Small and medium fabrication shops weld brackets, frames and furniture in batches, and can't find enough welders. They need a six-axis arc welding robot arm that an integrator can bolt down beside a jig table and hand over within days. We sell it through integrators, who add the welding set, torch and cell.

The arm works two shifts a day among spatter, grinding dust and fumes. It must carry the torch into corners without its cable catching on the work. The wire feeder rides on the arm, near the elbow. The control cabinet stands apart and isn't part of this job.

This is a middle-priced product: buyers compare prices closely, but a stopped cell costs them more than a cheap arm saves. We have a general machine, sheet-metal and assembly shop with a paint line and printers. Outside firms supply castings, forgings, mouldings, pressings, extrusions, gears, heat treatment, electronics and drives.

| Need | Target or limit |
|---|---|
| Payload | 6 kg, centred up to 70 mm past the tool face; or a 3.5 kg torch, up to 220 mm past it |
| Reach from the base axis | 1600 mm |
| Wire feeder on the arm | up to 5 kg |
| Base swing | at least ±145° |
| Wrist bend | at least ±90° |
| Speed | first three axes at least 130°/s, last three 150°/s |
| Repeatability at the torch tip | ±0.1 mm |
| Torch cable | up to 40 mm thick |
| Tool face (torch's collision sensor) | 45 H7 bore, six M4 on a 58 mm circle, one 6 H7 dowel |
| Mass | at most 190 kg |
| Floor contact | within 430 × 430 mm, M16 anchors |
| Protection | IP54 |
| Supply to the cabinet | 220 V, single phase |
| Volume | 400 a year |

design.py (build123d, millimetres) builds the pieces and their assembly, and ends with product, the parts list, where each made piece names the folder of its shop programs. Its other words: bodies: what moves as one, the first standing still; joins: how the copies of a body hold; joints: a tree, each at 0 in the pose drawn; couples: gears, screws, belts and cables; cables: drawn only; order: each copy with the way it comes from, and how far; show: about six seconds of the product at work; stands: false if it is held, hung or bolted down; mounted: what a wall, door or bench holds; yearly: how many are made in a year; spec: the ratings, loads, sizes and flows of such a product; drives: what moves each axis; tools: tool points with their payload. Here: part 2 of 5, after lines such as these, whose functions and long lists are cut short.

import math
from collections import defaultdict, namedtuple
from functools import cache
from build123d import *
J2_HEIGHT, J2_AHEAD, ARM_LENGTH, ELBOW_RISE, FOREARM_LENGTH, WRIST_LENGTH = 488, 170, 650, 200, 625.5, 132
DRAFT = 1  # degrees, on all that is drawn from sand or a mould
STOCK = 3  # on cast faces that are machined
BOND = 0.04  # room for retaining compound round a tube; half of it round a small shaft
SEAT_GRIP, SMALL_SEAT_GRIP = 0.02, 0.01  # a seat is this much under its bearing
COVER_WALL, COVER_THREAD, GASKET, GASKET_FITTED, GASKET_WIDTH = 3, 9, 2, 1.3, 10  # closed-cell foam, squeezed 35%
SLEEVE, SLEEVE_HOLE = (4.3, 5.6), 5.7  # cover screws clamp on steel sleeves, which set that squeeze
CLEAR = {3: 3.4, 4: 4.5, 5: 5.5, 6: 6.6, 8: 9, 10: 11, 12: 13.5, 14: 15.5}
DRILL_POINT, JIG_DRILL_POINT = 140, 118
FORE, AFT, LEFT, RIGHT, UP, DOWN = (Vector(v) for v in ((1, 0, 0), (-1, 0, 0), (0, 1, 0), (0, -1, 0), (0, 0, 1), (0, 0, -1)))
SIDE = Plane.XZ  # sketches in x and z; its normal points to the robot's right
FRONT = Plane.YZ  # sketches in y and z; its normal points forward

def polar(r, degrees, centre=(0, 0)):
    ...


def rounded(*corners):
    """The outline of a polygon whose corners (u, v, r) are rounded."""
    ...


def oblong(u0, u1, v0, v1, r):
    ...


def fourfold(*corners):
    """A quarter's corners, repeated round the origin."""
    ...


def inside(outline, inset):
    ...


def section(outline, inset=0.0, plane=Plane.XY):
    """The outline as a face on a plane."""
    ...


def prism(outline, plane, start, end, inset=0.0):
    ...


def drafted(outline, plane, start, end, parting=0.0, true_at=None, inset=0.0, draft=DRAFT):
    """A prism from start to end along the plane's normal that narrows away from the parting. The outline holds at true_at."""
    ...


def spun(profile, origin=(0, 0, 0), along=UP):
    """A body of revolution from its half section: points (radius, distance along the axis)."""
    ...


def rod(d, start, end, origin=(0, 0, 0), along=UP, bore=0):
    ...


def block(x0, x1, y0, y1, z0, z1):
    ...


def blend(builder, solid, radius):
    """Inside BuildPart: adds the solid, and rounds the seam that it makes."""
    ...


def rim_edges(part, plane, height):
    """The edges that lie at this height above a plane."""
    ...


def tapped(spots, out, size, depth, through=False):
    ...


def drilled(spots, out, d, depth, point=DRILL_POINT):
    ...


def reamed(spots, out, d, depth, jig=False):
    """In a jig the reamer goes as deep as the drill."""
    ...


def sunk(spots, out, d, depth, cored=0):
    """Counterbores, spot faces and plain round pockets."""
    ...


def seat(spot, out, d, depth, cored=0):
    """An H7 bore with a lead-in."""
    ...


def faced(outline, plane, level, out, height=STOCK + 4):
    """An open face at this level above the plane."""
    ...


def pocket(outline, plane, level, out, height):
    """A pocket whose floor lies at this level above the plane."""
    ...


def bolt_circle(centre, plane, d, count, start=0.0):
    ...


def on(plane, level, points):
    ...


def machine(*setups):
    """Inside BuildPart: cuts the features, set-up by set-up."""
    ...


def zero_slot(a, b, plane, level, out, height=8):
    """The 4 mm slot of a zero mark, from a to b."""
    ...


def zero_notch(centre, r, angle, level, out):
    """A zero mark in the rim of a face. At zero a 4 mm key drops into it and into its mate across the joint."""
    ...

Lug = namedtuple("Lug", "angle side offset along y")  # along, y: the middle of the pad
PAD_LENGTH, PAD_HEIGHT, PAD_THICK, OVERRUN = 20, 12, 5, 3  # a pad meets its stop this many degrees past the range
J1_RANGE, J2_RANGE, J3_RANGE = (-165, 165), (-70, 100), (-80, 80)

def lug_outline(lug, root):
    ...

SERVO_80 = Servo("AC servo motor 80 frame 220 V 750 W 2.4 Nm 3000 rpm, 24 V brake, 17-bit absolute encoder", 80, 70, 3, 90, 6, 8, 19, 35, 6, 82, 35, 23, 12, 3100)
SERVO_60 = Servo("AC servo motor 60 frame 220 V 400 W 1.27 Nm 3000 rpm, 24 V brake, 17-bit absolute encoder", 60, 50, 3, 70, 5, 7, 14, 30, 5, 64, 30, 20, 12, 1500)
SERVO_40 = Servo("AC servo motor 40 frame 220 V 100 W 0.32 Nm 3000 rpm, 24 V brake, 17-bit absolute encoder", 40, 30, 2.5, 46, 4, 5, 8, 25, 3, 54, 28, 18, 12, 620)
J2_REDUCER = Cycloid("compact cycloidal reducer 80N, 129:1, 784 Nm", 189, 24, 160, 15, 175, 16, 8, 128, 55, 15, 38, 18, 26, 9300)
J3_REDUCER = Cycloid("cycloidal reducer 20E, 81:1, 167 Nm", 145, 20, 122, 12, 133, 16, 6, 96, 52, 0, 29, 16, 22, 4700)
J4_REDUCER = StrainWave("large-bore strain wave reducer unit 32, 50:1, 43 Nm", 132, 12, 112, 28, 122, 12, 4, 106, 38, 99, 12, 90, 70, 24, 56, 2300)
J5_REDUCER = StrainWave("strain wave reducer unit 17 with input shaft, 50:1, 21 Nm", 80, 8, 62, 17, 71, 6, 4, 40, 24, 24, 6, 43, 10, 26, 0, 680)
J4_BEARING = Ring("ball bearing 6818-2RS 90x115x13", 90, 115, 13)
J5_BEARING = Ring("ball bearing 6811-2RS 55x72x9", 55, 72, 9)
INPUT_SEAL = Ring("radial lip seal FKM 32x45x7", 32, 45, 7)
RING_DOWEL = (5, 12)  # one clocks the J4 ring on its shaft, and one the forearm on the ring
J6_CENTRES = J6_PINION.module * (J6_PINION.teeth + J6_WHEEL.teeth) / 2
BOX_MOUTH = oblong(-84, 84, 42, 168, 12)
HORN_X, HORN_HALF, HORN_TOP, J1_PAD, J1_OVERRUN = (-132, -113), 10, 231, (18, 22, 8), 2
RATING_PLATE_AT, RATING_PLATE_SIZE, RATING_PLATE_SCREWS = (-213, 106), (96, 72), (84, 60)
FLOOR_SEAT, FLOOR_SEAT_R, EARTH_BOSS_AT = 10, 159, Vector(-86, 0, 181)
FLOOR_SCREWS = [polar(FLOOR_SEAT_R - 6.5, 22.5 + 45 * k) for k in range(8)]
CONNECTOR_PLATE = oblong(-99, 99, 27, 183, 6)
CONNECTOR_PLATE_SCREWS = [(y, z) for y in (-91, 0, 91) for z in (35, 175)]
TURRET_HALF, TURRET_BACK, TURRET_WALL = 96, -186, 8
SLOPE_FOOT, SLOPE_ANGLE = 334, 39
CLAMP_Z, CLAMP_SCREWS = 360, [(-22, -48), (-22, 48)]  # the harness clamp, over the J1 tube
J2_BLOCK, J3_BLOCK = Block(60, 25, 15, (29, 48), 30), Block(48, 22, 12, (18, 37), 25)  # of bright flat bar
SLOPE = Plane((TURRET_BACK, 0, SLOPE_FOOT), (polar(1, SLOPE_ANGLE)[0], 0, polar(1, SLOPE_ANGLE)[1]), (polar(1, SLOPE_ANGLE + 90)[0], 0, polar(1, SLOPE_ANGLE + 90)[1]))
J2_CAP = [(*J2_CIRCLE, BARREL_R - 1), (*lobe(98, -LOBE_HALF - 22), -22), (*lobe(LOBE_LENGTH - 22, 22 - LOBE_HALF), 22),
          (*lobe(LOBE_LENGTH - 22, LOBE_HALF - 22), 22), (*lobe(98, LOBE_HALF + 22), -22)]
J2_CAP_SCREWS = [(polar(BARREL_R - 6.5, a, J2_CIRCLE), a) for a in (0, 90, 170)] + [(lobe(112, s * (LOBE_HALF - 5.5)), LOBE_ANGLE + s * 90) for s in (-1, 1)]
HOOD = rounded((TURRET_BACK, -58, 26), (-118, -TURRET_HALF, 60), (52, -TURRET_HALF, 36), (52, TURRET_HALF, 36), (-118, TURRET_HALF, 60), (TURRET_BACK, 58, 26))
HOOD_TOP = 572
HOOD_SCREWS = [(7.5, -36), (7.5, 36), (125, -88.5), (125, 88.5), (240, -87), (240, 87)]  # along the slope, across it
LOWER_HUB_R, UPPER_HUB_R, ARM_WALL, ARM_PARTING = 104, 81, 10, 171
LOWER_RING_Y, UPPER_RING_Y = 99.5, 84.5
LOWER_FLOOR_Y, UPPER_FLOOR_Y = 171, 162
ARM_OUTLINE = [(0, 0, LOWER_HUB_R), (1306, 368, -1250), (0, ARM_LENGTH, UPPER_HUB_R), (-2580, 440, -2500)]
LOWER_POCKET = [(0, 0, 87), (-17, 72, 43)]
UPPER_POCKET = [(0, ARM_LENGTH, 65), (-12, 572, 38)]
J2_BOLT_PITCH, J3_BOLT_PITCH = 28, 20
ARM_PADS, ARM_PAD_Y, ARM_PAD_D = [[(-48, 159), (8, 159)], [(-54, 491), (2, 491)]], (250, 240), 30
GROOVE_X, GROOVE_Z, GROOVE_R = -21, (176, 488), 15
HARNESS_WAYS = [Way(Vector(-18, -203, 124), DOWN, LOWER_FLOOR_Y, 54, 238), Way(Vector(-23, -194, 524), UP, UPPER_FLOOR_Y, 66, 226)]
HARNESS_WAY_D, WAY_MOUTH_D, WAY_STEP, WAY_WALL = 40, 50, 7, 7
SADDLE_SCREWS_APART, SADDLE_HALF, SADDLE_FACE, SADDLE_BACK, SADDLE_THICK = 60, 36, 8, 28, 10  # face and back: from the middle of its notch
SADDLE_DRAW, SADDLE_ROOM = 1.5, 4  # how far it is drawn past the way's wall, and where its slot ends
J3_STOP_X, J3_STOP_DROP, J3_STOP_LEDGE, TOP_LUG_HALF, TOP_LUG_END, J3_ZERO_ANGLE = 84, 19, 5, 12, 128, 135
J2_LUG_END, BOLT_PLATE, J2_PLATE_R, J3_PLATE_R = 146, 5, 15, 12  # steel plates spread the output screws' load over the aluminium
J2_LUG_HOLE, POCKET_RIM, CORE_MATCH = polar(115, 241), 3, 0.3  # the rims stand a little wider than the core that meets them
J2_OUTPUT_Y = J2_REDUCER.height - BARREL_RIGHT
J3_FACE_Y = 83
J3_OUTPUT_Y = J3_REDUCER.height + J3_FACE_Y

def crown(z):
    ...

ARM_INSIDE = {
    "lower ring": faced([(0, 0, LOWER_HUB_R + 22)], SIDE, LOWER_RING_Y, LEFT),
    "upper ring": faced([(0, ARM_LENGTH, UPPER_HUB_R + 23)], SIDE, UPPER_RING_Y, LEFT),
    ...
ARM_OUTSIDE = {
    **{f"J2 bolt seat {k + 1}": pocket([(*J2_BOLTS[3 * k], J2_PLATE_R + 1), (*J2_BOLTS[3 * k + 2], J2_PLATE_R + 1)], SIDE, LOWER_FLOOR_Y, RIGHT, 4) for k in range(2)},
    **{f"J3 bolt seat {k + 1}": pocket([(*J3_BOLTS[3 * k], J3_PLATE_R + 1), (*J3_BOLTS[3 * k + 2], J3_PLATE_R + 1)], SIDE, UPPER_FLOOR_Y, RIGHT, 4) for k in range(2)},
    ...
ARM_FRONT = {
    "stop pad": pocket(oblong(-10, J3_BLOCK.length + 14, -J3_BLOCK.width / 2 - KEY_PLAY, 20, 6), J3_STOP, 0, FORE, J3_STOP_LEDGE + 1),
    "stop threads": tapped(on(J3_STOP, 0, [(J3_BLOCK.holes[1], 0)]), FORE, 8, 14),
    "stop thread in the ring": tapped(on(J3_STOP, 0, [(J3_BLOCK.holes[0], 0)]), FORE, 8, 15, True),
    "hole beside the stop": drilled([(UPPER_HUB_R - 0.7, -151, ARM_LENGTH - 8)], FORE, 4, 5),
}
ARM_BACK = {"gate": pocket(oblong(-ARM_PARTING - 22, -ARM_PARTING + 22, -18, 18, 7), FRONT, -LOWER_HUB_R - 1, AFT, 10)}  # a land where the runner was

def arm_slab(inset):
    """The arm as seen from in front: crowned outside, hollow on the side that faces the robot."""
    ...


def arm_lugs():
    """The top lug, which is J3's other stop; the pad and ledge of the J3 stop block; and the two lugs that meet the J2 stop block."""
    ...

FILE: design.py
@cache
def arm_outside():
    """As the pattern forms it; the flask parts through the length of the bow."""
    with BuildPart() as outside:
        add(drafted(ARM_OUTLINE, SIDE, 80, 260, ARM_PARTING))
        add(arm_slab(0), mode=Mode.INTERSECT)
        fillet(outside.faces().filter_by(GeomType.CYLINDER).sort_by(SortBy.AREA)[-1].edges(), 7)
        add([hollow - arm_slab(POCKET_RIM + 1) for hollow in arm_pockets(CORE_MATCH)], mode=Mode.SUBTRACT)  # the pattern forms the pockets' rounded rims
        fillet([edge for rim in outside.faces().filter_by(GeomType.CYLINDER).sort_by(SortBy.AREA)[-1].inner_wires() for edge in rim.edges()], POCKET_RIM)
        add(drafted([(0, 0, LOWER_HUB_R)], SIDE, LOWER_RING_Y - STOCK, 150, ARM_PARTING, inset=0.3))
        add(drafted([(0, ARM_LENGTH, UPPER_HUB_R)], SIDE, UPPER_RING_Y - STOCK, 150, ARM_PARTING, inset=0.3))
        low, high = (Vector(GROOVE_X, -crown(z) - GROOVE_R + 0.3, z) for z in GROOVE_Z)
        add(rod(2 * GROOVE_R, -8, (high - low).length + 8, low, high - low), mode=Mode.SUBTRACT)
        add(drafted(oblong(-LOWER_HUB_R - 1 - STOCK, 6 - LOWER_HUB_R, -12, 12, 2), SIDE, ARM_PARTING - 16, ARM_PARTING + 16, ARM_PARTING))  # the gate's land
        for y, pads in zip(ARM_PAD_Y, ARM_PADS):
            add([spun([(0, y - 14), (ARM_PAD_D / 2 + 2, y - 14), (ARM_PAD_D / 2 - 1, y + 2), (0, y + 2)], (u, 0, v), RIGHT) for u, v in pads])
    return outside.part


def arm_pockets(wider=0):
    """The two screw pockets, run out into core prints."""
    pockets = []
    for outline, floor in ((LOWER_POCKET, LOWER_FLOOR_Y), (UPPER_POCKET, UPPER_FLOOR_Y)):
        with BuildPart() as hollow:
            add(drafted(outline, SIDE, floor + 1.5, 275, floor + 1.5, inset=-0.7 - wider))
            fillet(rim_edges(hollow.part, SIDE, floor + 1.5), 8)
        pockets.append(hollow.part)
    return pockets


@cache
def arm_room():
    """The core: the hollow shank, its ways to the pockets, and the pockets."""
    with BuildPart() as room:
        add(prism(ARM_OUTLINE, SIDE, 80, 260, ARM_WALL))
        add(arm_slab(ARM_WALL), mode=Mode.INTERSECT)
        add(block(-150, 150, -300, 0, *((way.at - way.out * (WAY_STEP + WAY_WALL)).Z for way in HARNESS_WAYS)), mode=Mode.INTERSECT)
        add(prism(oblong(-75, 28, -270, -229, 6), Plane.XY, 130, 180), mode=Mode.SUBTRACT)  # metal under the pads
        add(prism(oblong(-75, 28, -270, -219, 6), Plane.XY, 470, 520), mode=Mode.SUBTRACT)
        add(rod(2 * GROOVE_R + 14, 140, 505, (GROOVE_X, -251, 0)), mode=Mode.SUBTRACT)  # rib behind the groove
        add(arm_pockets())
        for at, out, floor, reach, _ in HARNESS_WAYS:
            add(spun([(0, -25), (HARNESS_WAY_D / 2, -25), (HARNESS_WAY_D / 2, WAY_STEP), (WAY_MOUTH_D / 2, WAY_STEP), (WAY_MOUTH_D / 2, 40), (0, 40)], at, out))
            add(prism(oblong(at.X - SADDLE_HALF - 3, at.X + SADDLE_HALF + 3, at.Y + SADDLE_ROOM, -floor - 2.5, 2), Plane.XY, (at - out * WAY_STEP).Z, (at + out * reach).Z))
    return room.part


def arm_recesses():
    """The reducers' rooms, which the sand of the drag forms."""
    return [spun([(0, 70), (unit.d / 2 - 1, 70), (unit.d / 2 - 2.5, ring + deep - 2), (unit.pilot / 2 + 4, ring + deep - 2), (unit.pilot / 2 + 3, face - 7), (unit.pilot / 2, face - 4), (0, face - 4)], (0, 0, z), RIGHT)
            for unit, ring, deep, face, z in ((J2_REDUCER, LOWER_RING_Y, 34, J2_OUTPUT_Y, 0), (J3_REDUCER, UPPER_RING_Y, 28, J3_OUTPUT_Y, ARM_LENGTH))]


def make_upper_arm():
    with BuildPart() as arm:
        add(arm_outside())
        add(arm_lugs())
        add(arm_recesses(), mode=Mode.SUBTRACT)
        add(arm_room(), mode=Mode.SUBTRACT)
        machine(ARM_INSIDE, ARM_OUTSIDE, ARM_FRONT, ARM_BACK)
    return arm.part


# ================================================================ elbow: origin on J3
ELBOW_BARREL_R, ELBOW_LEFT, J3_MOTOR_Y = 80, 21, -34
HEAD_R, HEAD_BACK, HEAD_FRONT, ELBOW_WALL = 77, 75, 225, 7
SIDE_BOX_Y, SIDE_BOX_END = 170, 40
J4_CASE_X, J4_MOTOR_X, J4_MOTOR_Y = 104, 88, -112
J4_BEARING_X = 203.5
J4_END_PLAY = 0.5  # between that bearing and the J4 ring, so that the reducer alone places the forearm along J4
NECK_ANGLE, NECK_EDGE = 50, 12
J3_LUG_Y = (62, 102)  # the lugs reach over the arm's ring: one meets its block from below, the other its top lug from behind
J3_LUGS = [Lug(J3_RANGE[0] - OVERRUN, -1, J3_STOP_DROP + J3_BLOCK.width / 2, J3_STOP_X + J3_BLOCK.height / 2, 1 + PAD_LENGTH / 2 - J3_LUG_Y[1]),
           Lug(90 + J3_RANGE[1] + OVERRUN, 1, TOP_LUG_HALF, UPPER_HUB_R + 8, 1 + PAD_LENGTH / 2 - J3_LUG_Y[1])]
FEEDER_PADS, FEEDER_Y, FEEDER_SCREWS_APART = (122, 202), 83, 50  # for the bracket that holds a wire feeder of up to 5 kg behind the J4 bore
CASSETTE_SEAT_Y = -53
CASSETTE_SCREWS = [Vector(188, CASSETTE_SEAT_Y, z) for z in (143, 167)]  # they hold the cassette of the wrist leads
COLLAR_X, COLLAR_RISE = 213, 2
FEED_THROUGH_AT, FEED_THROUGH_SCREWS = Vector(153, -130, 103), (40, 48)

SIDE_BOX = rounded((HEAD_BACK, 154, 6), (127, 102, 12), (212, 102, 36), (212, 257, 28), (HEAD_BACK, 257, 6))
SIDE_BOX_SCREWS = [(197.5, 116.5), (131, 107.5), (80.5, 158), (81, 251), (150, 251.5), (200, 245)]
NECK = [(0, 40, -75, 16), (40, 43, -75, 16), (72, 34, -74, 17), (100, 18, -70, 22), (128, 11, -65, 27), (155, 16, -61, 33), (180, 27, -56, 38), (215, 32, -50, 45),
        (250, 25, -44, 52)]  # along the strut: its back, its right and its left side
REAR_COVER = [(0, ELBOW_RISE, HEAD_R), (-58, 269, -12), (-158, 247, 10), (-158, 166, 10), (-70, 144, -12)]
REAR_COVER_SCREWS = [polar(HEAD_R - 5, a, (0, ELBOW_RISE)) for a in (0, 65, 125, 235, 295)] + [(-150, 252), (-150, 160.5)]
J3_CAP = [(0, 0, ELBOW_BARREL_R)]
J3_CAP_SCREWS = [(polar(ELBOW_BARREL_R - 5.5, a), a) for a in (4, 94, 184, 274)]
J3_FACE, J3_MOTOR_AT = Vector(0, -J3_FACE_Y, 0), Vector(0, J3_MOTOR_Y, 0)
J4_MOTOR_AT = Vector(J4_MOTOR_X, J4_MOTOR_Y, ELBOW_RISE)
J4_PLATE_SCREWS = [(u, k * v) for u, v in ((-38, 25), (38, 14)) for k in (-1, 1)]  # the inner pair lies between the belt's strands


def on_j4(x):
    return Vector(x, 0, ELBOW_RISE)


ELBOW_RIGHT = {
    "J3 face": pocket([(0, 0, ELBOW_BARREL_R + 2.5)], SIDE, J3_FACE_Y, RIGHT, J3_LUG_Y[1] - J3_FACE_Y + 1),
    "J3 seat": seat(J3_FACE, RIGHT, J3_REDUCER.pilot, J3_REDUCER.pilot_h + 1, J3_REDUCER.pilot - 10),
    "J3 threads": tapped(bolt_circle(J3_FACE, SIDE, J3_REDUCER.pcd, J3_REDUCER.bolts), RIGHT, J3_REDUCER.screw, 12),
    "zero mark": zero_notch((0, 0), UPPER_HUB_R - 2.5, J3_ZERO_ANGLE, J3_FACE_Y, RIGHT),
    "cover face": faced(inside(SIDE_BOX, -6), SIDE, SIDE_BOX_Y, RIGHT),
    "cover threads": tapped(on(SIDE, SIDE_BOX_Y, SIDE_BOX_SCREWS), RIGHT, 4, COVER_THREAD),
    "cassette seats": sunk(CASSETTE_SCREWS, RIGHT, 16, 0),
    "cassette threads": tapped(CASSETTE_SCREWS, RIGHT, 4, 12, True),
}
ELBOW_CAP_SIDE = {
    "cap face": pocket([(0, 0, ELBOW_BARREL_R + 2)], SIDE, -ELBOW_LEFT, LEFT, 8),
    "motor pad": sunk([J3_MOTOR_AT], LEFT, 116, 0, 36),
    "motor seat": seat(J3_MOTOR_AT, LEFT, SERVO_80.pilot, SERVO_80.pilot_h + 1, 36),
    "seal seat": seat(J3_MOTOR_AT + RIGHT * (SERVO_80.pilot_h + 1), LEFT, INPUT_SEAL.d, INPUT_SEAL.width + 1, 36),
    "motor threads": tapped(bolt_circle(J3_MOTOR_AT, SIDE, SERVO_80.pcd, 4, NECK_ANGLE + 45), LEFT, SERVO_80.screw, 12),
    "grease plug thread": tapped([J3_MOTOR_AT + SIDE.from_local_coords(polar(47, NECK_ANGLE + 180))], LEFT, 8, 18, True),
    "cap threads": tapped(on(SIDE, -ELBOW_LEFT, [p for p, _ in J3_CAP_SCREWS]), LEFT, 4, COVER_THREAD),
    "feeder pads": faced(oblong(FEEDER_PADS[0] - 16, FEEDER_PADS[1] + 16, ELBOW_RISE - 41, ELBOW_RISE + 41, 8), SIDE, -FEEDER_Y, LEFT),
    "feeder threads": tapped([(x, FEEDER_Y, ELBOW_RISE + k * FEEDER_SCREWS_APART / 2) for x in FEEDER_PADS for k in (-1, 1)], LEFT, 8, 16),
}
ELBOW_BACK = {
    "cover face": pocket([(0, ELBOW_RISE, HEAD_R + 4), (-162, 250, 16), (-162, 156, 16)], FRONT, HEAD_BACK, AFT, 8),
    "case room": sunk([on_j4(HEAD_BACK)], AFT, J4_REDUCER.d + 2, J4_CASE_X - HEAD_BACK, J4_REDUCER.pilot - 8),
    "belt room": pocket(oblong(-160, -45, ELBOW_RISE - 34, ELBOW_RISE + 34, 6), FRONT, J4_MOTOR_X, AFT, J4_MOTOR_X - HEAD_BACK),
    "motor window": pocket(oblong(J4_MOTOR_Y - 33, J4_MOTOR_Y + 33, ELBOW_RISE - 31, ELBOW_RISE + 31, 6), FRONT, J4_MOTOR_X + 13, AFT, 13),
    "case seat": seat(on_j4(J4_CASE_X), AFT, J4_REDUCER.pilot, 32, J4_REDUCER.pilot - 8),
    "case threads": tapped(bolt_circle(on_j4(J4_CASE_X), FRONT, J4_REDUCER.pcd, J4_REDUCER.bolts, 15), AFT, J4_REDUCER.screw, 10),
    "plate threads": tapped(on(FRONT, J4_MOTOR_X, [(J4_MOTOR_Y + u, ELBOW_RISE + v) for u, v in J4_PLATE_SCREWS]), AFT, 5, 8),
    "cover threads": tapped(on(FRONT, HEAD_BACK, REAR_COVER_SCREWS), AFT, 4, COVER_THREAD),
}
ELBOW_FRONT = {
    "front face": faced([(0, ELBOW_RISE, HEAD_R + 10)], FRONT, HEAD_FRONT, FORE),
    "bearing seat": seat(on_j4(HEAD_FRONT), FORE, J4_BEARING.d - SEAT_GRIP, HEAD_FRONT - J4_BEARING_X, J4_REDUCER.pilot - 8),
    "zero mark": zero_slot((-HEAD_R - 4, ELBOW_RISE), (-HEAD_R - 9, ELBOW_RISE), FRONT, HEAD_FRONT - 10, FORE, 11),
}
ELBOW_UNDER = {
    "feed-through face": pocket(oblong(FEED_THROUGH_AT.X - 28, FEED_THROUGH_AT.X + 28, FEED_THROUGH_AT.Y - 32, FEED_THROUGH_AT.Y + 32, 6), Plane.XY, FEED_THROUGH_AT.Z, DOWN, 5),
    "feed-through window": pocket(oblong(FEED_THROUGH_AT.X - 15, FEED_THROUGH_AT.X + 15, FEED_THROUGH_AT.Y - 24, FEED_THROUGH_AT.Y + 24, 6), Plane.XY, FEED_THROUGH_AT.Z + 13, DOWN, 13),
    "feed-through threads": tapped([FEED_THROUGH_AT + Vector(i * FEED_THROUGH_SCREWS[0] / 2, k * FEED_THROUGH_SCREWS[1] / 2) for i in (-1, 1) for k in (-1, 1)], DOWN, 4, 8.5),
}


def neck(inset):
    """The strut from the barrel to the head; it leans forward, and over to the forearm's centre line."""
    along, slope, front = SIDE.from_local_coords(polar(1, NECK_ANGLE)), math.tan(math.radians(1.5 * DRAFT)), 1.5 - ELBOW_BARREL_R
    with BuildPart() as strut:
        loft([section(rounded((right, front - slope * right, NECK_EDGE), (0, front, 40), (left, front + slope * left, NECK_EDGE), (left, back - slope * left, NECK_EDGE),
                              (0, back, 40), (right, back + slope * right, NECK_EDGE)), inset, Plane(along * at, LEFT, along)) for at, back, right, left in NECK])
    return strut.part


def elbow_lugs():
    return [prism(lug_outline(lug, ELBOW_BARREL_R - 3), SIDE, *J3_LUG_Y) for lug in J3_LUGS]


@cache
def elbow_outside():
    """As the pattern forms it; the flask parts on the centre plane of the head."""
    head = rod(2 * HEAD_R, HEAD_BACK - 30, HEAD_FRONT + 30, on_j4(0), FORE)
    box, eased = (rounded((HEAD_BACK - 2.5, 156.5, 6), (127, 102, 12), (212, 102, corner), (212, 257, 28), (HEAD_BACK - 2.5, 257, 6)) for corner in (36, 56))
    with BuildPart() as outside:
        add(neck(0))
        blend(outside, drafted([(0, 0, ELBOW_BARREL_R + 1)], SIDE, -ELBOW_LEFT - STOCK, J3_FACE_Y + STOCK), 6)
        blend(outside, head, 8)
        blend(outside, drafted(eased, SIDE, 10, SIDE_BOX_Y + STOCK, true_at=SIDE_BOX_Y), 5)
        add(drafted(box, SIDE, SIDE_BOX_END, SIDE_BOX_Y + STOCK, true_at=SIDE_BOX_Y) & block(150, 220, -200, 0, 90, 165))  # the blend runs out at the box's lower corner
        add(spun([(0, COLLAR_X - 3), (HEAD_R - 1, COLLAR_X - 3), (HEAD_R + COLLAR_RISE, COLLAR_X), (HEAD_R + COLLAR_RISE, HEAD_FRONT + 20), (0, HEAD_FRONT + 20)], on_j4(0), FORE))
        add([drafted([(x, ELBOW_RISE + k * FEEDER_SCREWS_APART / 2, 10) for k in (-1, 1)], SIDE, -55, -FEEDER_Y - STOCK, true_at=-FEEDER_Y) for x in FEEDER_PADS])
        add(drafted(oblong(HEAD_FRONT - 20, HEAD_FRONT + 10, ELBOW_RISE - 14, ELBOW_RISE + 14, 3), SIDE, 60, HEAD_R + 5, 60))  # zero pad
        ends = rounded((-100, -100, 3), (HEAD_FRONT + STOCK + 1, -100, 3), (HEAD_FRONT + STOCK + 1, 300, 3), (HEAD_BACK - STOCK - 2.5, 300, 3), (HEAD_BACK - STOCK - 2.5, 112, 3), (-100, 112, 3))
        add(drafted(ends, SIDE, -100, 180), mode=Mode.INTERSECT)
    return outside.part


@cache
def elbow_room():
    """The cores: side box, head, neck, motor room and J3 gear room."""
    motor, bore = J3_MOTOR_Y + STOCK - 0.5, J4_REDUCER.pilot / 2 - 3
    with BuildPart() as box:
        add(prism(SIDE_BOX, SIDE, SIDE_BOX_END + 10, SIDE_BOX_Y - 12, ELBOW_WALL - 1) & block(J4_MOTOR_X + 12, 300, -200, 0, FEED_THROUGH_AT.Z + 12, 300))
        add(prism(SIDE_BOX, SIDE, 30, SIDE_BOX_END + 12, ELBOW_WALL - 1) & block(J4_MOTOR_X + 12, 182, -200, 0, FEED_THROUGH_AT.Z + 12, 175))  # the leads' way to the neck
        add(prism(SIDE_BOX, SIDE, SIDE_BOX_Y - 14, SIDE_BOX_Y + STOCK + 1, 11) & block(J4_MOTOR_X + 12, 300, -200, 0, FEED_THROUGH_AT.Z + 12.5, 300))
    with BuildPart() as room:
        add(neck(ELBOW_WALL))
        add(prism([(0, 0, ELBOW_BARREL_R - 3)], SIDE, -motor + 3, 100), mode=Mode.SUBTRACT)
        add(block(-100, 300, -100, 100, 160, 300), mode=Mode.SUBTRACT)
        add(box.part)
        add(spun([(0, 50), (HEAD_R - 2, 50), (HEAD_R - 2, 146), (HEAD_R - 14, 146), (HEAD_R - 14, 198), (HEAD_R - 2, 198), (HEAD_R - 2, 250), (0, 250)], on_j4(0), FORE), mode=Mode.SUBTRACT)
        add(spun([(0, HEAD_BACK - 8), (bore, HEAD_BACK - 8), (bore, 132), (HEAD_R - ELBOW_WALL, 140), (HEAD_R - ELBOW_WALL, 193), (HEAD_R - ELBOW_WALL - 5, 198), (bore, 198),
                  (bore, HEAD_FRONT + 8), (0, HEAD_FRONT + 8)], on_j4(0), FORE))
        add(spun([(0, -J3_FACE_Y - STOCK - 1), (J3_REDUCER.pilot / 2 - 3, -J3_FACE_Y - STOCK - 1), (J3_REDUCER.pilot / 2 - 4, J3_MOTOR_Y - 21), (J3_REDUCER.pilot / 2 - 8, J3_MOTOR_Y - 17),
                  (19, J3_MOTOR_Y - 17), (19, motor), (55, motor), (57, motor - 3.5), (ELBOW_BARREL_R - 14, motor - 3.5), (ELBOW_BARREL_R - 11, motor), (ELBOW_BARREL_R - 11, ELBOW_LEFT + STOCK + 1),
                  (0, ELBOW_LEFT + STOCK + 1)], (0, 0, 0), LEFT))
        add([prism([(x, z, 5.5), (x + 18, z, 5.5)], SIDE, -y - 8, 2 - y) for x, y, z in CASSETTE_SCREWS], mode=Mode.SUBTRACT)  # the cassette's bosses
    return room.part


def make_elbow():
    with BuildPart() as elbow:
        add(elbow_outside())
        add(elbow_lugs())
        add(elbow_room(), mode=Mode.SUBTRACT)
        machine(ELBOW_RIGHT, ELBOW_CAP_SIDE, ELBOW_BACK, ELBOW_FRONT, ELBOW_UNDER)
    return elbow.part


# The wrist's four leads are bonded side by side into a band, which crosses J4 wound like a clock spring. It lies between the cassette's drum and cheeks and
# the shaft's waist and shoulders, and is clamped at both ends
WRIST_LEAD, BAND_X, BAND_ROOM, BAND_SQUEEZE = 5, 168, 21, 0.5
CASSETTE_R, CASSETTE_WALL, CASSETTE_BORE, CASSETTE_MOUTH_Z, CASSETTE_LIP_Z = 62, 2, J4_BEARING.bore + 2, 162, 171.5
LEAD_CLAMP_SCREWS, LEAD_CLAMP_WIDTH, INSERT_D, INSERT_LENGTH = 31, 10, 4, 6
OUTER_LEAD_CLAMP = Plane((BAND_X, BAND_SQUEEZE - CASSETTE_R, sum(p.Z for p in CASSETTE_SCREWS) / 2), FORE, RIGHT)


def make_j4_cassette():
    """In the elbow's frame. It passes the side box's window with the band coiled in it, and the shaft is then pushed through both."""
    back, front, outer, anvil = BAND_X - BAND_ROOM / 2, BAND_X + BAND_ROOM / 2, CASSETTE_R + CASSETTE_WALL, WRIST_LEAD - CASSETTE_R
    (x, y, z), half, low = OUTER_LEAD_CLAMP.origin, (LEAD_CLAMP_SCREWS + LEAD_CLAMP_WIDTH) / 2 - 0.5, OUTER_LEAD_CLAMP.origin.Z - LEAD_CLAMP_WIDTH / 2
    with BuildPart() as cassette:
        add(rod(2 * outer, back - CASSETTE_WALL, front + CASSETTE_WALL, on_j4(0), FORE))
        add(block(back - CASSETTE_WALL, front + CASSETTE_WALL, -outer, CASSETTE_SEAT_Y, CASSETTE_MOUTH_Z, ELBOW_RISE))  # mouth
        add(block(x - half, x + half, y, CASSETTE_SEAT_Y, low, CASSETTE_MOUTH_Z))  # the clamp's bed
        add(prism([(p.X, p.Z, 5) for p in CASSETTE_SCREWS], SIDE, -CASSETTE_SEAT_Y, GASKET_FITTED + COVER_FLANGE - CASSETTE_SEAT_Y))  # foot
        add([rod(2 * CASSETTE_R, back, front, on_j4(0), FORE), rod(CASSETTE_BORE, back - 5, front + 5, on_j4(0), FORE)], mode=Mode.SUBTRACT)
        add([block(back, front, -CASSETTE_R, anvil, low, ELBOW_RISE - 5), block(back, front, -CASSETTE_R, CASSETTE_SEAT_Y, CASSETTE_LIP_Z, ELBOW_RISE)], mode=Mode.SUBTRACT)
        add([rod(SLEEVE_HOLE, -1, 7, spot, RIGHT) for spot in CASSETTE_SCREWS], mode=Mode.SUBTRACT)
        add([rod(INSERT_D, -10, 1, (x + s * LEAD_CLAMP_SCREWS / 2, y, z), RIGHT) for s in (-1, 1)], mode=Mode.SUBTRACT)
    return cassette.part


# ================================================================ forearm: origin on J5
J4_RING_FRONT = 242  # in the elbow's frame
ROOT_X, ROOT_R, ROOT_WALL_X, ROOT_PILOT = J4_RING_FRONT - FOREARM_LENGTH, 72, -348, 110
ROOT_PCD, ROOT_SCREW_ANGLES = 94, [-90 + s * a for a in (15, 45, 75, 105, 135) for s in (-1, 1)]
ROOT_SCREWS = [polar(ROOT_PCD / 2, a) for a in ROOT_SCREW_ANGLES]
ROOT_SEAT_D, ROOT_SEAT_STOCK, ROOT_DOWEL_AT, DRIVER_WAY = 11, 2, (0, -63), 8
FOREARM_HALF, BELT_FLOOR, BOSS_R, BOSS_INNER, PRONG_INNER, FORK_X = 87, 76, 60, 61, 67, -112  # the bosses' raw faces stand 3 off the wrist
CHANNEL_R, CHANNEL_TOP, TORCH_BORE = 53, 39, 50
J5_MOTOR_XZ, J6_MOTOR_XZ, LEAD_WINDOW_XZ = (-262, 70), (-192, 66), (-318, 71)
WRIST_PLATE_SCREWS = [(i * 28, k * 15) for i in (-1, 1) for k in (-1, 1)]
WEB_X, WEB_Z = (-136, -96), (-32, -24)
FOREARM_COVER_HEIGHT = 24

BAND = [(-347, 21, 6), (-262, -285, -300), (-62, -66, -28), (0, 0, BOSS_R), (-22, 80, -20), (-262, -417, 530), (-347, 107, 6)]
BAND_SCREWS = [(-347, 21), (-154, 0.4), (0, -55), (0, 55), (-154, 96.5), (-347, 107)]
BELLY = rounded((ROOT_X - 4.5, -80, 3), (-352, -80, 3), (-327, -40, 50), (-205, -19, 500), (-40, -37, 3), (-40, 80, 3), (ROOT_X - 4.5, 80, 3))
STOP_STRIP_SCREWS = [(WEB_X[1] - 8, y, WEB_Z[0]) for y in (-22, 0, 22)]


def forearm_side(out, motor):
    """What both sides share: the cover's face and a motor plate's pad."""
    level = -out.Y
    return {
        "cover face": faced(inside(BAND, -3), SIDE, level * FOREARM_HALF, out),
        "cover threads": tapped(on(SIDE, level * FOREARM_HALF, BAND_SCREWS), out, 4, COVER_THREAD),
        "boss pad": sunk([out * BELT_FLOOR], out, 90, 0, 54),
        "motor pad": pocket(oblong(motor[0] - 37, motor[0] + 37, motor[1] - 27, motor[1] + 27, 6), SIDE, level * BELT_FLOOR, out, FOREARM_HALF - BELT_FLOOR),
        "plate threads": tapped(on(SIDE, level * BELT_FLOOR, [(motor[0] + u, motor[1] + v) for u, v in WRIST_PLATE_SCREWS]), out, 4, 12, True),
    }


FOREARM_RIGHT = forearm_side(RIGHT, J5_MOTOR_XZ) | {
    "reducer seat": seat(RIGHT * BELT_FLOOR, RIGHT, J5_REDUCER.pilot, BELT_FLOOR - BOSS_INNER + 1, 54),
    "reducer threads": tapped(bolt_circle(RIGHT * BELT_FLOOR, SIDE, J5_REDUCER.pcd, J5_REDUCER.bolts, 30), RIGHT, J5_REDUCER.screw, 10),
}
FOREARM_LEFT = forearm_side(LEFT, J6_MOTOR_XZ) | {
    "bearing seat": seat(LEFT * BELT_FLOOR, LEFT, J5_BEARING.d + BOND, J5_BEARING.width + 1, 54),
    "trunnion way": sunk([LEFT * (BELT_FLOOR - J5_BEARING.width - 1)], LEFT, 66, 8, 54),
}
FOREARM_ROOT = {
    "root face": faced([(0, 0, ROOT_R + 2)], FRONT, ROOT_X, AFT),
    "root seat": seat((ROOT_X, 0, 0), AFT, ROOT_PILOT, 3.5, TORCH_BORE),
    "bolt holes": drilled(on(FRONT, ROOT_X + 3.5, ROOT_SCREWS), AFT, CLEAR[5], ROOT_WALL_X - ROOT_X),
    "dowel hole": reamed(on(FRONT, ROOT_X, [ROOT_DOWEL_AT]), AFT, RING_DOWEL[0], RING_DOWEL[1] / 2 + 1),
}
# Only a long drill in a jig reaches the root screws' seats, so they are cones, and each takes a coned steel washer
FOREARM_CHANNEL = {"screw seats": drilled(on(FRONT, ROOT_WALL_X + ROOT_SEAT_STOCK, ROOT_SCREWS), FORE, ROOT_SEAT_D, ROOT_SEAT_STOCK, JIG_DRILL_POINT)}
FOREARM_UNDER = {
    "strip seat": pocket(oblong(WEB_X[1] - 17, WEB_X[1] + 6, -34, 34, 6), Plane.XY, WEB_Z[0], DOWN, 4),
    **{f"driver way {k + 1}": pocket([(x, y, DRIVER_WAY / 2 + 0.5) for x in (WEB_X[0] - 2, WEB_X[1] + 2)], Plane.XY, z + DRIVER_WAY / 2, DOWN, 7)
       for k, (y, z) in enumerate(ROOT_SCREWS[2:4])},  # a straight driver reaches the two root screws behind the web
    "strip threads": tapped(STOP_STRIP_SCREWS, DOWN, 4, 10, True),
}
FOREARM_NOSE = {"zero mark": zero_slot((-76, 0), (-58, 0), FRONT, BOSS_R + 1.5, FORE)}


@cache
def forearm_outside():
    """As the pattern forms it; the flask parts on the centre plane."""
    with BuildPart() as outside:
        add(spun([(0, ROOT_X - 10), (ROOT_R, ROOT_X - 10), (ROOT_R, ROOT_X + 42), (ROOT_R - 1.5, ROOT_X + 45), (ROOT_R - 4, -200), (ROOT_R + 2, -110), (ROOT_R + 6, -30), (0, -30)], (0, 0, 0), FORE))
        add(drafted(BELLY, SIDE, -90, 90), mode=Mode.INTERSECT)
        blend(outside, drafted(BAND, SIDE, -FOREARM_HALF - STOCK, FOREARM_HALF + STOCK, true_at=FOREARM_HALF), 6)
        add(drafted(rounded((WEB_X[0] - 24, WEB_Z[1] + 6, 3), (WEB_X[1] - 20, WEB_Z[0] - 2.5, 30), (WEB_X[1] + 20, WEB_Z[0] - 2.5, 3), (WEB_X[1] + 20, 0, 3), (WEB_X[0] - 24, 0, 3)), SIDE, -60, 60))
        add(drafted(oblong(BOSS_R - 6, BOSS_R + 4.5, -8, 8, 2), SIDE, 0, 75, true_at=75, inset=0.8))  # zero pad
        for way, motor in ((1, J5_MOTOR_XZ), (-1, J6_MOTOR_XZ)):
            with BuildPart(mode=Mode.PRIVATE) as belt_room:
                add(drafted(BAND, SIDE, way * (BELT_FLOOR - 1.5), way * 100, way * 100, inset=10.5, draft=2))
                add(drafted([(0, 0, 42)], SIDE, way * 60, way * (BELT_FLOOR + 2), draft=3, true_at=way * BELT_FLOOR), mode=Mode.SUBTRACT)
                add(drafted(oblong(motor[0] - 34, motor[0] + 34, motor[1] - 25, motor[1] + 25, 6), SIDE, way * 60, way * (BELT_FLOOR + 2), draft=3, true_at=way * BELT_FLOOR), mode=Mode.SUBTRACT)
            add(belt_room.part, mode=Mode.SUBTRACT)
    return outside.part


def forearm_windows():
    """Each motor's two windows, and two for the leads; they run out into core prints."""
    return [drafted(oblong(x - half, x + half, z - 22, z + 22, 5), SIDE, way * 55, way * 115, true_at=way * 70)
            for (x, z), half, way in ((J5_MOTOR_XZ, 22.5, 1), (J6_MOTOR_XZ, 22.5, -1), (LEAD_WINDOW_XZ, 16, 1), (LEAD_WINDOW_XZ, 16, -1), (J5_MOTOR_XZ, 22.5, -1), (J6_MOTOR_XZ, 22.5, 1))]


@cache
def forearm_room():
    """The cores: the torch channel with the fork's gap, and the motor room."""
    with BuildPart() as channel:
        add(rod(2 * CHANNEL_R, ROOT_WALL_X + ROOT_SEAT_STOCK, FORK_X + 1, (0, 0, 0), FORE))
        add(block(-400, 0, -60, 60, CHANNEL_TOP, 60), mode=Mode.SUBTRACT)
        add(prism(oblong(-60, 60, -12, CHANNEL_TOP, 16), FRONT, ROOT_WALL_X + 18, WEB_X[0]))  # the flanks are cored out
        add(block(WEB_X[0], 0, -60, 60, -60, WEB_Z[1]), mode=Mode.SUBTRACT)
        add(prism(oblong(FORK_X, 120, -PRONG_INNER, PRONG_INNER, 14), Plane.XY, WEB_Z[1], 130))
        add(prism(oblong(WEB_X[1], 120, -PRONG_INNER, PRONG_INNER, 14), Plane.XY, -80, 0))
        for way in (LEFT, RIGHT):
            add(spun([(0, BOSS_INNER), (BOSS_R - 3, BOSS_INNER), (BOSS_R, BOSS_INNER + 3), (BOSS_R, 80), (0, 80)], (0, 0, 0), way), mode=Mode.SUBTRACT)
        add(rod(56, -BELT_FLOOR - 3, BELT_FLOOR + 3, (0, 0, 0), LEFT))
        add(rod(TORCH_BORE, ROOT_X - 8, ROOT_WALL_X + ROOT_SEAT_STOCK + 1, (0, 0, 0), FORE))
    with BuildPart() as motors:
        add(prism(BAND, SIDE, -PRONG_INNER, PRONG_INNER, 6))
        add(block(-400, FORK_X - 8, -80, 80, CHANNEL_TOP + 5, 200), mode=Mode.INTERSECT)
        add(forearm_windows())
        add(prism([(ROOT_X - 8, 37, 7), (ROOT_X + 6, 37, 7), (ROOT_WALL_X + 14, 55, 8), (ROOT_WALL_X + 12, 59, 8), (ROOT_X + 8, 46, 7)], SIDE, -9, 9))  # the leads' way through the root
    return [channel.part, motors.part]


def make_forearm():
    with BuildPart() as forearm:
        add(forearm_outside())
        add(forearm_room(), mode=Mode.SUBTRACT)
        machine(FOREARM_RIGHT, FOREARM_LEFT, FOREARM_ROOT, FOREARM_CHANNEL, FOREARM_UNDER, FOREARM_NOSE)
    return forearm.part


# ================================================================ wrist body: origin on J5
YOKE_HALF, YOKE_GAP, YOKE_CORNER, CHEEK_R = 58, TORCH_BORE / 2, 10, 46
WRIST_BACK, WRIST_FRONT, WRIST_HEAD_R, PLATE_FRONT = 68, 116, 65, 123
PLATE_HALF, PLATE_SCREW_AT, PLATE_SPIGOT = 57, 49.5, 116

J6_ROOM_X, OFFSET_BEARING_X = 78, 20
TRUNNION_PILOT, TRUNNION_PCD = 36, 45
FLANGE_BORE, FLANGE_TAIL = 45, 50
PLATE_SEAT_X = 86
# The offset shaft runs in a sleeve, whose front land is driven into the body; two washers clamp its flange
CARTRIDGE_D, CARTRIDGE_FLANGE, CARTRIDGE_SEAT_X, CARTRIDGE_LAND = 26, 29.5, 75.5, 10
PLATE_LAND = 4  # the tight end of the end plate's spigot; the teeth are in mesh before it enters
CAP_LEDGE_Y, CAP_LEDGE_D, CAP_THICK = 27.5, 33, 1.5  # J5's output screws are driven through this hole before the cap shuts it
RETAINER_SCREWS = [(J6_CENTRES - 4, s * 20) for s in (-1, 1)]
BEVEL_PLUG_AT, SPUR_PLUG_AT = Vector(0, 36, 1.5 - CHEEK_R), Vector(82, 64, 0)  # each gear room has its filler
BEVEL_OUTLET_AT, SPUR_OUTLET_AT = Vector(0, BEVEL_PLUG_AT.Y, CHEEK_R - 1.5), Vector(80, 0, SPUR_PLUG_AT.Y)  # and its outlet, which is open while it is greased

END_PLATE = rounded(*fourfold((WRIST_HEAD_R + 0.4, 0, 300), (WRIST_HEAD_R, 21, 12), (PLATE_HALF + 0.4, 37, 9), (PLATE_HALF, PLATE_HALF, 7), (37, PLATE_HALF + 0.4, 9), (21, WRIST_HEAD_R, 12)))
END_PLATE_SCREWS = [(i * PLATE_SCREW_AT, k * PLATE_SCREW_AT) for i in (-1, 1) for k in (-1, 1)]
CHEEK = [(0, 0, CHEEK_R), (58, -66, -40), (84, -20, 6), (84, 20, 6), (58, 66, -40)]
J5_OUTPUT_Y = BELT_FLOOR - J5_REDUCER.height
J5_OUTPUT_SCREWS = bolt_circle((0, 0, 0), SIDE, J5_REDUCER.output_pcd, J5_REDUCER.output_bolts)
J5_SCREW_SEAT_Y = 34

WRIST_HEAD = {
    "plate face": faced([(0, 0, 82)], FRONT, WRIST_FRONT, FORE),
    "plate seat": seat((WRIST_FRONT, 0, 0), FORE, PLATE_SPIGOT, WRIST_FRONT - PLATE_SEAT_X, 44),
    "gear room": sunk([(PLATE_SEAT_X, 0, 0)], FORE, 102, PLATE_SEAT_X - J6_ROOM_X, 44),
    "flange way": sunk([(J6_ROOM_X, 0, 0)], FORE, FLANGE_TAIL + 0.6, J6_ROOM_X - WRIST_BACK + 1 + YOKE_CORNER, 44),  # right through the yoke's corners
    "pinion room": sunk([(PLATE_SEAT_X, J6_CENTRES, 0)], FORE, CARTRIDGE_FLANGE + 0.5, PLATE_SEAT_X - CARTRIDGE_SEAT_X),
    "sleeve seat": seat((CARTRIDGE_SEAT_X, J6_CENTRES, 0), FORE, CARTRIDGE_D, CARTRIDGE_SEAT_X - OFFSET_BEARING_X + 9),
    "retainer threads": tapped(on(FRONT, J6_ROOM_X, RETAINER_SCREWS), FORE, 5, 8),
    "plate threads": tapped(on(FRONT, WRIST_FRONT, END_PLATE_SCREWS), FORE, 5, 20, True),
}
WRIST_LEFT = {
    "cheek": pocket([(0, 0, BOSS_R + 5)], SIDE, -YOKE_HALF, LEFT, 5),
    "trunnion seat": seat(LEFT * YOKE_HALF, LEFT, TRUNNION_PILOT, YOKE_HALF - CAP_LEDGE_Y),
    "cap ledge": sunk([LEFT * CAP_LEDGE_Y], LEFT, CAP_LEDGE_D, CAP_LEDGE_Y - YOKE_GAP + 2),
    "trunnion threads": tapped(bolt_circle(LEFT * YOKE_HALF, SIDE, TRUNNION_PCD, 4, 45), LEFT, 4, 10.5),
    "output screw seats": sunk([p + RIGHT * (YOKE_GAP + 1) for p in J5_OUTPUT_SCREWS], LEFT, 8, J5_SCREW_SEAT_Y - YOKE_GAP - 1),
    "grease plug face": sunk([SPUR_PLUG_AT], LEFT, 18, 0),
    "grease plug thread": tapped([SPUR_PLUG_AT], LEFT, 8, 9, True),
}
WRIST_RIGHT = {
    "cheek": pocket([(0, 0, BOSS_R + 5)], SIDE, YOKE_HALF, RIGHT, 5),
    "output seat": seat(RIGHT * YOKE_HALF, RIGHT, J5_REDUCER.output, YOKE_HALF - J5_OUTPUT_Y),
    "output screw holes": drilled([p + RIGHT * J5_OUTPUT_Y for p in J5_OUTPUT_SCREWS], RIGHT, CLEAR[4], J5_OUTPUT_Y - J5_SCREW_SEAT_Y + 1),
    "zero mark": zero_slot((BOSS_R + 3, 0), (BOSS_R + 14, 0), SIDE, YOKE_HALF + 4, RIGHT),
}
WRIST_UNDER = {
    "grease plug face": sunk([BEVEL_PLUG_AT], DOWN, 15, 0),
    "grease plug thread": tapped([BEVEL_PLUG_AT], DOWN, 8, 11),
    "grease way": drilled([BEVEL_PLUG_AT], DOWN, 5, CHEEK_R - TRUNNION_PILOT / 2),
}
WRIST_OVER = {
    "outlet faces": sunk([BEVEL_OUTLET_AT, SPUR_OUTLET_AT], UP, 18, 0),
    "outlet threads": tapped([BEVEL_OUTLET_AT, SPUR_OUTLET_AT], UP, 8, 11),
    "bevel room's way": drilled([BEVEL_OUTLET_AT], UP, 5, CHEEK_R - TRUNNION_PILOT / 2),
    "spur room's way": drilled([SPUR_OUTLET_AT], UP, 5, 17),
}


@cache
def wrist_outside():
    """As the pattern forms it; the flask parts on the plane of J5 and J6."""
    with BuildPart() as ears:
        add(prism(END_PLATE, FRONT, 90, WRIST_FRONT + 8))
        add(spun([(0, 94), (60, 94), (85, 104), (85, 130), (0, 130)], (0, 0, 0), FORE), mode=Mode.INTERSECT)
    with BuildPart() as cheeks:
        add(prism(CHEEK, SIDE, -70, 70))
        add(drafted(oblong(-60, 90, -YOKE_HALF - STOCK, YOKE_HALF + STOCK, 5), Plane.XY, -50, 50), mode=Mode.INTERSECT)
    with BuildPart() as outside:
        with BuildSketch():
            with BuildLine():
                Polyline((WRIST_BACK + 2, 48), (WRIST_BACK - 8, 0), (WRIST_FRONT, 0), (WRIST_FRONT, WRIST_HEAD_R - 1), (89, WRIST_HEAD_R - 1))
                TangentArc((89, WRIST_HEAD_R - 1), (WRIST_BACK + 2, 48), tangent=(-1, 0))
            make_face()
        revolve(axis=Axis.X)
        add(ears.part)
        add(cheeks.part)
        add(drafted(oblong(BOSS_R + 5.5, 84, -YOKE_HALF - 7, -50, 2), Plane.XY, -8, 8))  # zero pad
        for spot, out in ((SPUR_PLUG_AT, LEFT), (SPUR_OUTLET_AT, UP)):  # the grease plugs' bosses
            add(spun([(0, -12), (9, -12), (7.5, 2), (0, 2)], spot, out))
        add(drafted(oblong(-80, WRIST_FRONT + STOCK + 0.5, -90, 90, 3), Plane.XY, -80, 80), mode=Mode.INTERSECT)
        add(drafted(oblong(-70, WRIST_BACK - 1, -YOKE_GAP, YOKE_GAP, YOKE_CORNER), Plane.XY, -70, 70, draft=-DRAFT), mode=Mode.SUBTRACT)  # the torch cable's way
    return outside.part


def wrist_room():
    return spun([(0, 40), (22, 40), (22, J6_ROOM_X + STOCK), (47, J6_ROOM_X + STOCK), (48, 93), (54, 93), (55, WRIST_FRONT + 8), (0, WRIST_FRONT + 8)], (0, 0, 0), FORE)


def make_wrist_body():
    with BuildPart() as wrist:
        add(wrist_outside())
        add(wrist_room(), mode=Mode.SUBTRACT)
        machine(WRIST_HEAD, WRIST_LEFT, WRIST_RIGHT, WRIST_UNDER, WRIST_OVER)
    return wrist.part


# ================================================================ moulded covers: the flange lies on z = 0, and way says where the dome rises
Cover = namedtuple("Cover", "outline screws height edge step flutes ports way raised", defaults=[0, (), (), 1, None])  # raised: the dome's outline, if it has its own
BAND_STEP, CREASE_R = 10.2, 3
BAND_DOME = inside(BAND, BAND_STEP)
BAND_DOME[2], BAND_DOME[4] = ((*polar(BOSS_R - BAND_STEP + CREASE_R + 0.1, angle), -CREASE_R) for angle in (219, 112))  # the round nose meets the band in two creases
COVERS = {
    "J2 motor cap": Cover(J2_CAP, [p for p, _ in J2_CAP_SCREWS], 104, 6, 0.4, J2_CAP_SCREWS, way=-1),
    "J3 motor cap": Cover(J3_CAP, [p for p, _ in J3_CAP_SCREWS], 99, 6, 0.4, J3_CAP_SCREWS, way=-1),
    "Elbow side cover": Cover(SIDE_BOX, SIDE_BOX_SCREWS, 26, 6, 10.5),
    "Elbow rear cover": Cover(REAR_COVER, REAR_COVER_SCREWS, 27, 5, 10, ports=[(0, ELBOW_RISE, 56)], way=-1),
    "Forearm cover right": Cover(BAND, BAND_SCREWS, FOREARM_COVER_HEIGHT, 5, raised=BAND_DOME),
    "Forearm cover left": Cover(BAND, BAND_SCREWS, FOREARM_COVER_HEIGHT, 5, way=-1, raised=BAND_DOME),
}
COVER_FLANGE = 4
COVER_ROOT, COVER_MOUTH = COVER_WALL / 2, COVER_WALL  # radii where a dome meets its flange: outside, and inside, where the gasket's land sets the limit


def dome(cover, wall):
    """The raised part of a cover; with a wall, the room inside it."""
    top = cover.way * (cover.height - wall)
    room = cover.step + cover.edge + 2  # corners stay round enough for the edge's radius
    outline = inside(inside(cover.raised or cover.outline, room), -room)
    with BuildPart() as raised:
        add(drafted(outline, Plane.XY, 0, top, inset=cover.step + wall))
        fillet(rim_edges(raised.part, Plane.XY, top), cover.edge - wall)
        for spot, angle in cover.flutes:
            add(drafted([(*spot, 4.5), (*polar(15, angle, spot), 4.5)], Plane.XY, -cover.way, top + cover.way, inset=-wall, draft=-DRAFT), mode=Mode.SUBTRACT)
    return raised.part


def cover_outside(cover):
    with BuildPart() as outside:
        add(drafted(cover.outline, Plane.XY, 0, cover.way * COVER_FLANGE, draft=0.6))
        if cover.flutes:  # a cap's wall runs down to its rim
            add(dome(cover, 0))
        else:
            blend(outside, dome(cover, 0), COVER_ROOT)
    return outside.part


def flared(room, plate, seat):
    """A cover's inside on a plate that lies under its seat, with the mouth rounded."""
    with BuildPart() as core:
        add([plate, room])
        land = next(face for face in core.faces().filter_by(seat) if face.inner_wires())
        fillet(land.inner_wires()[0].edges(), COVER_MOUTH)
    return core.part


def cover_room(cover):
    """The inside, as the core forms it."""
    room = dome(cover, COVER_WALL)
    return room if cover.flutes else flared(room, prism(cover.outline, Plane.XY, 0, -cover.way * COVER_FLANGE), Plane.XY)


def cover_pins(cover):
    """The holes, as the core's pins form them."""
    pins = [spun([(0, 0), (SLEEVE_HOLE / 2 + 0.1, 0), (SLEEVE_HOLE / 2, COVER_FLANGE), (0, COVER_FLANGE)], spot, UP * cover.way) for spot in cover.screws]
    return pins + [spun([(0, cover.height - 5), (d / 2 + 0.2, cover.height - 5), (d / 2, cover.height), (0, cover.height)], (u, v), UP * cover.way) for u, v, d in cover.ports]


def moulded_cover(name):
    with BuildPart() as shell:
        add(cover_outside(COVERS[name]))
        add(cover_room(COVERS[name]), mode=Mode.SUBTRACT)
        add(cover_pins(COVERS[name]), mode=Mode.SUBTRACT)
    return shell.part


def make_j2_motor_cap():
    return moulded_cover("J2 motor cap")


def make_j3_motor_cap():
    return moulded_cover("J3 motor cap")


def make_elbow_side_cover():
    return moulded_cover("Elbow side cover")


def make_elbow_rear_cover():
    return moulded_cover("Elbow rear cover")


def make_forearm_cover_right():
    return moulded_cover("Forearm cover right")


def make_forearm_cover_left():
    return moulded_cover("Forearm cover left")


HOOD_SEAT = SLOPE.offset(GASKET_FITTED)
HOOD_STEP, HOOD_EDGE = 13, 14


def hood_body(wall):
    with BuildPart() as raised:
        add(drafted(HOOD, Plane.XY, SLOPE_FOOT - 10, HOOD_TOP - wall, SLOPE_FOOT - 10, inset=HOOD_STEP + wall - 2))
        fillet(rim_edges(raised.part, Plane.XY, HOOD_TOP - wall), HOOD_EDGE - wall - 3)
        split(bisect_by=HOOD_SEAT, keep=Keep.TOP)
    return raised.part


def hood_outside():
    with BuildPart() as outside:
        add(drafted(HOOD, Plane.XY, SLOPE_FOOT - 10, HOOD_TOP, SLOPE_FOOT - 10, inset=-0.5, draft=0.6))
        add(prism(oblong(-50, 400, -120, 120, 5), HOOD_SEAT, 0, COVER_FLANGE), mode=Mode.INTERSECT)
        blend(outside, hood_body(0), COVER_ROOT)
    return outside.part


def hood_room():
    return flared(hood_body(COVER_WALL), prism(oblong(-10, 320, -100, 100, 5), HOOD_SEAT, 0, -COVER_FLANGE), HOOD_SEAT)


def make_j1_motor_hood():
    """In the turret's frame."""
    with BuildPart() as hood:
        add(hood_outside())
        add(hood_room(), mode=Mode.SUBTRACT)
        add([rod(SLEEVE_HOLE, -1, COVER_FLANGE + 1, spot, SLOPE.z_dir) for spot in on(HOOD_SEAT, 0, HOOD_SCREWS)], mode=Mode.SUBTRACT)
    return hood.part


# ================================================================ flat pieces, each on z = 0
Flat = namedtuple("Flat", "thickness outline windows holes")  # windows: outlines; holes: (u, v, d)


def gasket(outline, screws, width=GASKET_WIDTH):
    return Flat(GASKET, outline, [inside(outline, width)], [(*p, SLEEVE_HOLE) for p in screws])


def slot(u, v, d, travel):
    return [(u - travel / 2, v, d / 2), (u + travel / 2, v, d / 2)]


def motor_holes(servo):
    """The pilot's hole and the cores of the threads; the small motor has two ears only."""
    return [(0, 0, servo.pilot + 0.2)], [polar(servo.pcd / 2, a) for a in ((45, 225) if servo.frame < 50 else (45, 135, 225, 315))]


HOOD_ON_SLOPE = rounded((1, -57, 22), (87, -TURRET_HALF + 1, 60), (303, -TURRET_HALF + 3, 40), (303, TURRET_HALF - 3, 40), (87, TURRET_HALF - 1, 60), (1, 57, 22))
Socket = namedtuple("Socket", "name at size screws grams")  # two sizes, so that power can't be plugged into the encoders
POWER_SOCKET = Socket("heavy-duty socket size 16B, 32 crimp poles and earth, 16 A 500 V, IP65", (-42, 105), (36, 86), (32, 103), 210)
SIGNAL_SOCKET = Socket("heavy-duty socket size 6B, 24 crimp poles and screen, IP65", (12, 105), (36, 50), (32, 70), 130)
SOCKETS = {"Base socket": POWER_SOCKET, "Signal socket": SIGNAL_SOCKET}
BASE_CLAMP_AT, CLAMP_BORE, PILLAR = (8, 105), 40, (10, 100, 6)  # the base's harness clamp stands on two pillars: across flats, length, stud
PILLARS_AT = [(BASE_CLAMP_AT[0] + u, BASE_CLAMP_AT[1] + v) for u, v in CLAMP_SCREWS]
BOARD_AT, BOARD_SIZE, BOARD_SCREWS, STANDOFF_D, STANDOFF_H = (56, 105), (44, 112), (36, 104), 4.2, 10
BOARD_THICKNESS, BOARD_PLUG_U, BOARD_PLUGS = 1.6, -9, {"controller": 34, "J1": 12, "trunk": -9, "J2": -31}
CELL_HOLDER_PEGS, EARTH_STUD_AT = [(5.5, -33.25), (17.5, 13.25)], (-74, 55)
MOTOR_PLATE = 5
BOARD_HOLES = [(i * BOARD_SCREWS[0] / 2, k * BOARD_SCREWS[1] / 2) for i in (-1, 1) for k in (-1, 1)]
SOCKET_HOLES = [(s.at[0] + i * s.screws[0] / 2, s.at[1] + k * s.screws[1] / 2) for s in SOCKETS.values() for i in (-1, 1) for k in (-1, 1)]
SADDLE = oblong(-SADDLE_HALF, SADDLE_HALF, SADDLE_FACE, SADDLE_BACK, 2)
SADDLE[1:1] = [(-HARNESS_WAY_D / 2, SADDLE_FACE + 2, 2), (0, 0, -HARNESS_WAY_D / 2), (HARNESS_WAY_D / 2, SADDLE_FACE + 2, 2)]  # its notch

FLATS = {
    "Connector plate": Flat(COVER_FLANGE, CONNECTOR_PLATE, [oblong(*(c + k * w / 2 for c, w in zip(s.at, s.size) for k in (-1, 1)), 2) for s in SOCKETS.values()],
                            [(*p, SLEEVE_HOLE) for p in CONNECTOR_PLATE_SCREWS] + [(BOARD_AT[0] + du, BOARD_AT[1] + dv, STANDOFF_D) for du, dv in BOARD_HOLES]),
    "Floor plate": Flat(COVER_FLANGE, [(0, 0, FLOOR_SEAT_R - 1)], [], [(*p, SLEEVE_HOLE) for p in FLOOR_SCREWS]),
    "Rating plate": Flat(1, oblong(*(s * w / 2 for w in RATING_PLATE_SIZE for s in (-1, 1)), 3), [],
                         [(i * RATING_PLATE_SCREWS[0] / 2, k * RATING_PLATE_SCREWS[1] / 2, CLEAR[3]) for i in (-1, 1) for k in (-1, 1)]),
    "J4 motor plate": Flat(MOTOR_PLATE, oblong(-46.5, 46.5, -32.5, 32.5, 5), [slot(u, v, CLEAR[5], 3) for u, v in J4_PLATE_SCREWS], motor_holes(SERVO_60)[0]),
    "Wrist motor plate": Flat(MOTOR_PLATE, oblong(-35, 35, -24, 24, 4), [slot(u, v, CLEAR[4], 3) for u, v in WRIST_PLATE_SCREWS], motor_holes(SERVO_40)[0]),
    "Harness clamp": Flat(4, [(0, 0, CLAMP_BORE / 2 + 8), *((*p, 9) for p in CLAMP_SCREWS[::-1])], [], [(0, 0, CLAMP_BORE), *((*p, CLEAR[6]) for p in CLAMP_SCREWS)]),
    **{name: Flat(BOLT_PLATE, [(0, k * pitch, r) for k in (-1, 1)], [], [(0, k * pitch, CLEAR[size]) for k in (-1, 0, 1)])
       for name, pitch, r, size in (("J2 bolt plate", J2_BOLT_PITCH, J2_PLATE_R, 14), ("J3 bolt plate", J3_BOLT_PITCH, J3_PLATE_R, 10))},
    "J1 stop pad": Flat(J1_PAD[2], oblong(*(s * w / 2 for w in J1_PAD[:2] for s in (-1, 1)), 1), [], []),
    "Stop pad": Flat(PAD_THICK, oblong(-PAD_LENGTH / 2, PAD_LENGTH / 2, -PAD_HEIGHT / 2, PAD_HEIGHT / 2, 1), [], []),
    "Trunk saddle": Flat(SADDLE_THICK, SADDLE, [], []),
    "Wrist lead clamp": Flat(4, [(s * LEAD_CLAMP_SCREWS / 2, 0, LEAD_CLAMP_WIDTH / 2) for s in (-1, 1)], [], [(s * LEAD_CLAMP_SCREWS / 2, 0, CLEAR[3]) for s in (-1, 1)]),
    "Sealing cap": Flat(CAP_THICK, [(0, 0, TRUNNION_PILOT / 2 - 0.1)], [], []),
    "J5 stop strip": Flat(4, oblong(-7, 7, -30, 30, 3), [], [(0, y, CLEAR[4]) for _, y, _ in STOP_STRIP_SCREWS]),
    "Connector plate gasket": Flat(GASKET, CONNECTOR_PLATE, [BOX_MOUTH], [(*p, SLEEVE_HOLE) for p in CONNECTOR_PLATE_SCREWS]),
    "Floor plate gasket": gasket([(0, 0, FLOOR_SEAT_R - 1)], FLOOR_SCREWS, 11),
    "Hood gasket": gasket(HOOD_ON_SLOPE, HOOD_SCREWS, 15),
    "J2 cap gasket": gasket(J2_CAP, COVERS["J2 motor cap"].screws, 11),
    "J3 cap gasket": gasket(J3_CAP, COVERS["J3 motor cap"].screws, 11),
    "Side cover gasket": gasket(SIDE_BOX, SIDE_BOX_SCREWS, 11),
    "Rear cover gasket": gasket(REAR_COVER, REAR_COVER_SCREWS),
    "Forearm cover gasket": gasket(BAND, BAND_SCREWS, 11),
}
FLAT_THREADS = {
    "Connector plate": [tapped(on(Plane.XY, COVER_FLANGE, spots), UP, size, COVER_FLANGE + 1, True) for spots, size in ((SOCKET_HOLES, 4), ([EARTH_STUD_AT], 6), (PILLARS_AT, 6))],
    "J4 motor plate": [tapped(on(Plane.XY, MOTOR_PLATE, motor_holes(SERVO_60)[1]), UP, SERVO_60.screw, MOTOR_PLATE + 1, True)],
    "Wrist motor plate": [tapped(on(Plane.XY, MOTOR_PLATE, motor_holes(SERVO_40)[1]), UP, SERVO_40.screw, MOTOR_PLATE + 1, True)],
    "Trunk saddle": [tapped([(s * SADDLE_SCREWS_APART / 2, SADDLE_FACE, SADDLE_THICK / 2) for s in (-1, 1)], RIGHT, 5, 14)],
}
